We supply electrical and pipe-fitting contractors, who need a short strut channel for hanging conduit, pipe clamps and switch boxes from walls, ceilings and threaded rods.
They must be able to clamp fittings anywhere along its open face without drilling or welding on site.

1. Volume: 200,000 pieces a year. This is a cheap commodity, and price decides most orders.
2. It must take standard 1-5/8 in strut hardware (MFMA-4): fittings 41.3 mm wide, a 22.2 mm mouth, and toothed quarter-turn channel nuts 20 mm wide and up to 35 mm long that grip 7.1 mm below the fitting face. The nut grooves take an edge up to 3 mm thick, any finish included. Nuts have 1/2 in bolts, tightened to 68 N m.
3. Building fixings are 1/2 in bolts or rods in steps of 50.8 mm, the outermost 254 mm apart. Each may be 6 mm out of place along the rail.
4. Length at most 340 mm. It may stand at most 40 mm off the surface it is bolted to.
5. Hung mouth up from the two outermost rods, it must carry 9 kN spread along it without permanent bending.
6. Held only at the outermost fixings, it must take a 4.5 kN pull straight off the building from one fitting anywhere between them.
7. With extra fixings on both sides of a fitting, that fitting must hold 8 kN straight off, or 6 kN along the rail.
8. Twenty years in sheltered outdoor air, ISO 9223 class C3, without corrosion of the load-bearing material.
9. It must accept an earthing lug without scraping off a finish.

We are a general steel-products firm with welding, machining, sawing, press-brake, stamping and roll-forming shops. Outside suppliers offer extrusions, castings, plating, painting and galvanising.

## Design

**What the hardware fixes and what it leaves open**

The strut standard sets the outside width at 41.3 mm, the mouth at 22.2 mm and the gripping edges at 7.1 mm below the top. That means two flanges turned in from the walls, each ending in a lip turned down towards the back. I still have to choose the height, wall thickness, material, finish and fixing holes.

The fixings can each be 6 mm out, so the longest span is 254 + 12 = 266 mm. Two bending cases follow, for a 304.8 mm rail:

- 9 kN spread: 4,500 × 133 − 9,000 × 304.8/8 = 256,000 N mm.
- 4.5 kN at mid-span: 4,500 × 266/4 = 299,000 N mm. This one governs.

**How high the walls must be**

Strut is commonly 20.6, 34.9 or 41.3 mm high. The tallest breaks the 40 mm limit. At 20.6 mm, with the same wall thickness, the section modulus is only about 1,050 mm³. The single load then gives 299,000/1,050 = 285 MPa, which is above the yield of ordinary cold-rolled strip.

At 34.9 mm the modulus is 2,540 mm³ in the plain section and 2,340 mm³ through a fixing slot. Taking the full mid-span moment on the weaker section gives 299,000/2,340 = 128 MPa. I allow 171 MPa, three quarters of a 228 MPa yield. The height is 34.9 mm.

**The flange sets the wall thickness**

A fitting pulled off at 8 kN puts 4 kN on each lip. The lip centre is 6.88 mm from the wall centre, so the flange root sees 27,500 N mm. A 2.67 mm strip at 228 MPa resists 2.67²/4 × 228 = 406 N mm per millimetre of length as a yielded hinge. About 68 mm of rail must therefore share the load from a 20 mm nut.

With a 1.9 mm wall the lever grows to 7.65 mm and the resistance falls to 206 N mm per millimetre, so 149 mm would have to share it. That is too much to expect from one nut.

A thicker wall runs into the nut. At 2.67 mm the inside width is 41.3 − 5.34 = 35.96 mm, which leaves 0.96 mm for a 35 mm nut before coating. At 3 mm only 0.3 mm would remain, and the coated lip would be too thick for the nut grooves. The wall is 2.67 mm, 12 gauge.

**Steel that can make two bends in a 9.55 mm flange**

Each flange is 9.55 mm wide and holds two right-angle bends. With a 1.35 mm inside radius, half the strip thickness, a flat land 1.5 mm wide remains between them. At 0.8 thicknesses, which I would allow for a hot-rolled structural steel, the two bends need 6.94 mm along the strip's middle line, and only 6.88 mm is there.

I choose cold-rolled DC01. The plain grade does not guarantee the yield I have counted on, so the coil must be bought certified to at least 228 MPa.

An extruded 6063-T6 aluminium rail of this section would avoid the bends. Its yield is about 170 MPa, so three quarters of that is 127 MPa against a working stress of 128 MPa. It has no margin in bending. A taller or thicker one could have it, but only with more of a metal that costs more per kilogram.

**What the bolt does to the lands and lips**

At 68 N m a 1/2 in bolt clamps with about 68/(0.2 × 0.0127) = 26,800 N. Under a 41.3 mm fitting, the two lands carry 26,800/(2 × 1.5 × 41.3), about 216 MPa. That is below yield only if the friction factor of 0.2 holds; 0.19 would already bring them to it.

Under the nut, the lip edges average 26,800/(2 × 20 × 2.67) = 251 MPa. They yield locally and the teeth sink in, which is how the nut grips. The lip edge stays square, as slit, to give the teeth a full width to bite.

**Slots for holes that are out of place**

A round hole that forgives 6 mm either way would be 24.7 mm across. A 32 mm washer would then overlap it by under 4 mm even with the bolt centred, and the back would lose far more width.

A slot 14.3 × 28.6 mm along the rail passes a 12.7 mm bolt and gives it 15.9 mm of travel, or 7.9 mm either way. Its sides stay 9.5 mm from the start of the bends, about 3.5 thicknesses, so that bending does not pull the slot out of shape.

The fixing step makes the slot pitch 50.8 mm. Six slots put the outer pair 254 mm apart. With each cut midway between slots the length is 304.8 mm; a seventh pitch would make 355.6 mm, which is too long.

**Zinc after forming**

Class C3 air can remove up to 2.1 µm of zinc a year. Pre-galvanised coil with 275 g/m² carries about 19 µm per face, which lasts some nine years, and its cut edges are bare. Paint would have to be scraped off for the earthing lug.

I have the finished length hot-dip galvanised to an average of 65 µm, with no spot under 45 µm. This also covers the slots and cut ends. The open mouth, ends and slots let the zinc drain. The coat takes about 0.13 mm from the mouth, the inside width and the slots, and all three still clear their hardware.

**Rolling 61 km a year**

200,000 pieces of 304.8 mm make 61 km of section. On a press brake, with ten pieces bent as one length, that is still 20,000 lengths of six bends, or 120,000 bends a year. Roll forming makes all six in one pass and suits a constant, symmetric section.

The order is:

1. Slit the coil to about 118 mm; the exact width is settled when the rolls are set up.
2. Punch the slots while the strip is flat.
3. Roll the lips, then the flanges, then the walls.
4. Straighten, and shear midway between slots with blades cut to the profile.
5. Pickle, flux, galvanise, inspect and bundle.

**Fitting it on site**

The rail is one piece with no bought parts. Nuts, washers and bolts are the contractor's, but the washers matter:

- Hung on rods, the rail needs 41.3 mm square washers, 6 mm thick, under the back. They span its whole flat, so the walls' load reaches them close to the bends. Small round washers would make the back bend around the slot.
- Bolted to a surface, it needs 32 mm round washers inside, which fit the 33.3 mm flat of the floor.

The installer fixes the rail, drops in each nut lengthwise, turns it crosswise, lays on the fitting and tightens the bolt.

**Check against the brief**

1. Volume and price: the process suits the volume; not costed, so coil, rolling and galvanising must be priced per piece before release.
2. Strut hardware: fit met. Mouth 22.2 mm, lip edges 7.1 mm down, inside width 35.96 mm, coated lip about 2.8 mm. The 68 N m torque is to be tested, as it brings the lands within 6% of yield; if they give way, the coil's certified yield must go up.
3. Fixings: met, with 7.9 mm of travel either way at each bolt.
4. Room: met, at 304.8 mm long (limit 340) and 34.9 mm high, or 35.0 mm with zinc (limit 40).
5. 9 kN spread: beam stress is 256,000/2,340 = 109 MPa, within the limit. Local bending of the back at the washers is to be tested before I can rate the rail at 10 kN.
6. 4.5 kN from one fitting: beam stress is at most 128 MPa, within the limit. The flanges, and the back at a round washer with the fitting right beside it, are to be tested. The 5 kN rating I intend waits for that.
7. 8 kN off and 6 kN along: to be tested. The flange bends yield locally near full pull, so the lips may keep a small set. The 6 kN slip needs a friction of 6,000/(2 × 26,800) = 0.11 over the nut and fitting faces, before counting the teeth. The slots run the same way, so the building bolts must also clamp the rail against sliding; their torque is still to be worked out.
8. Twenty years: met on coated faces, with 45/2.1 = 21 years at the thinnest spot. Tooth marks rely on the zinc beside them and are to be tested. Site cuts need zinc-rich paint.
9. Earthing: a lug bolts to conducting zinc with no scraping, through a free slot or, where the back lies on a surface, with a channel nut. Continuity is to be tested.

The trade-offs I accept are a strength that depends on certified coil, and ratings that depend on the right washers. The narrow lands, loaded close to yield, stay an open point until the torque is proven. Any fitting loaded above 5 kN needs a bolt in the slot on each side of it.

design.py (build123d, millimetres) builds the pieces and their assembly, and ends with product, the parts list, where each made piece names the folder of its shop programs. Its other words: bodies: what moves as one, the first standing still; order: each copy with the way it comes from, and how far; stands: false if it is held, hung or bolted down; mounted: what a wall, door or bench holds; carries: the load of its use; yearly: how many are made in a year; spec: the ratings, loads, sizes and flows of such a product.

FILE: design.py
"""Slotted galvanised strut channel, 1-5/8 x 1-3/8 in, 12 gauge, one foot long, lying on its back."""
from build123d import *


# Section: the 1-5/8 in strut face (MFMA-4), for channel nuts of 35 x 20
WIDTH = 41.3
HEIGHT = 34.9  # the 1-3/8 in depth of that series
WALL = 2.67  # 12 gauge, the wall that channel nuts are rated in
MOUTH = 22.2  # 7/8 in between the lips
LIP = 7.1  # 9/32 in down to the edge that the nut bites; that edge stays square as slit
BEND_R = 1.35  # inside; the strip cracks under half its thickness, so the flange lands are 1.5 wide

# Slots: 9/16 x 1-1/8 in at 2 in, for M12 or 1/2 in bolts and rods
SLOTS = 6
SLOT_WIDTH = 14.3
SLOT_LENGTH = 28.6
SLOT_PITCH = 50.8
LENGTH = SLOTS * SLOT_PITCH  # each cut falls midway between two slots

STEEL = "steel DC01"


def make_channel():
    """One strip, along Y, with the middle of its back on the origin."""
    wall_x, lip_x = (WIDTH - WALL) / 2, (MOUTH + WALL) / 2
    back_z, flange_z, lip_z = WALL / 2, HEIGHT - WALL / 2, HEIGHT - LIP
    right = [(wall_x, back_z), (wall_x, flange_z), (lip_x, flange_z), (lip_x, lip_z)]
    left = [(-x, z) for x, z in reversed(right)]

    with BuildPart() as channel:
        # Back, walls, flanges and return lips, on the middle line of the strip
        with BuildSketch(Plane.XZ):
            with BuildLine():
                FilletPolyline(left + right, radius=BEND_R + WALL / 2)
            trace(line_width=WALL)
        extrude(amount=LENGTH / 2, both=True)

        # One row of slots in the back
        with BuildSketch():
            with GridLocations(0, SLOT_PITCH, 1, SLOTS):
                SlotOverall(SLOT_LENGTH, SLOT_WIDTH, rotation=90)
        extrude(amount=WALL, mode=Mode.SUBTRACT)
    return channel.part


if __name__ == "__main__":
    channel = make_channel()
    assembly = Compound(children=[
        Location((0, 0, 0)) * channel,  # Channel-1
    ])

product = {
    "name": "Slotted galvanised strut channel",
    "yearly": 200000,
    "pieces": {"Channel": {"folder": "channel", "material": STEEL, "finish": "zinc steel"}},
    "bodies": {"channel": ["Channel-1"]},
    "order": [{"put": ["Channel-1"]}],
    "stands": False,
    "mounted": ["Channel-1"],  # bolted to the building through its slots
    # Spread over its length, hung by the two end slots on 41.3 x 41.3 x 6 strut washers, which reach under both walls
    "carries": [{"on": ["Channel-1"], "newtons": 10000}],
    "spec": {
        "size": [LENGTH, WIDTH, HEIGHT],
        "grams": 765,  # with its zinc
        "mates": [["Channel-1", "strut"]],
        "loads": [
            # Pull-out, then slip, of a 1/2 in channel nut under a clamped fitting,
            # with the channel bolted down through the slot on each side of the nut, on 32 mm washers
            {"on": "Channel-1", "newtons": 8900, "way": [0, 0, 1], "at": [0, 0, HEIGHT - LIP]},
            {"on": "Channel-1", "newtons": 6670, "way": [0, 1, 0], "at": [0, 0, HEIGHT - LIP]},
            # As a beam held by the two end slots alone: one load at mid-span is half the spread load
            {"on": "Channel-1", "newtons": 5000, "way": [0, 0, 1], "at": [0, 0, HEIGHT - LIP]},
        ],
    },
}
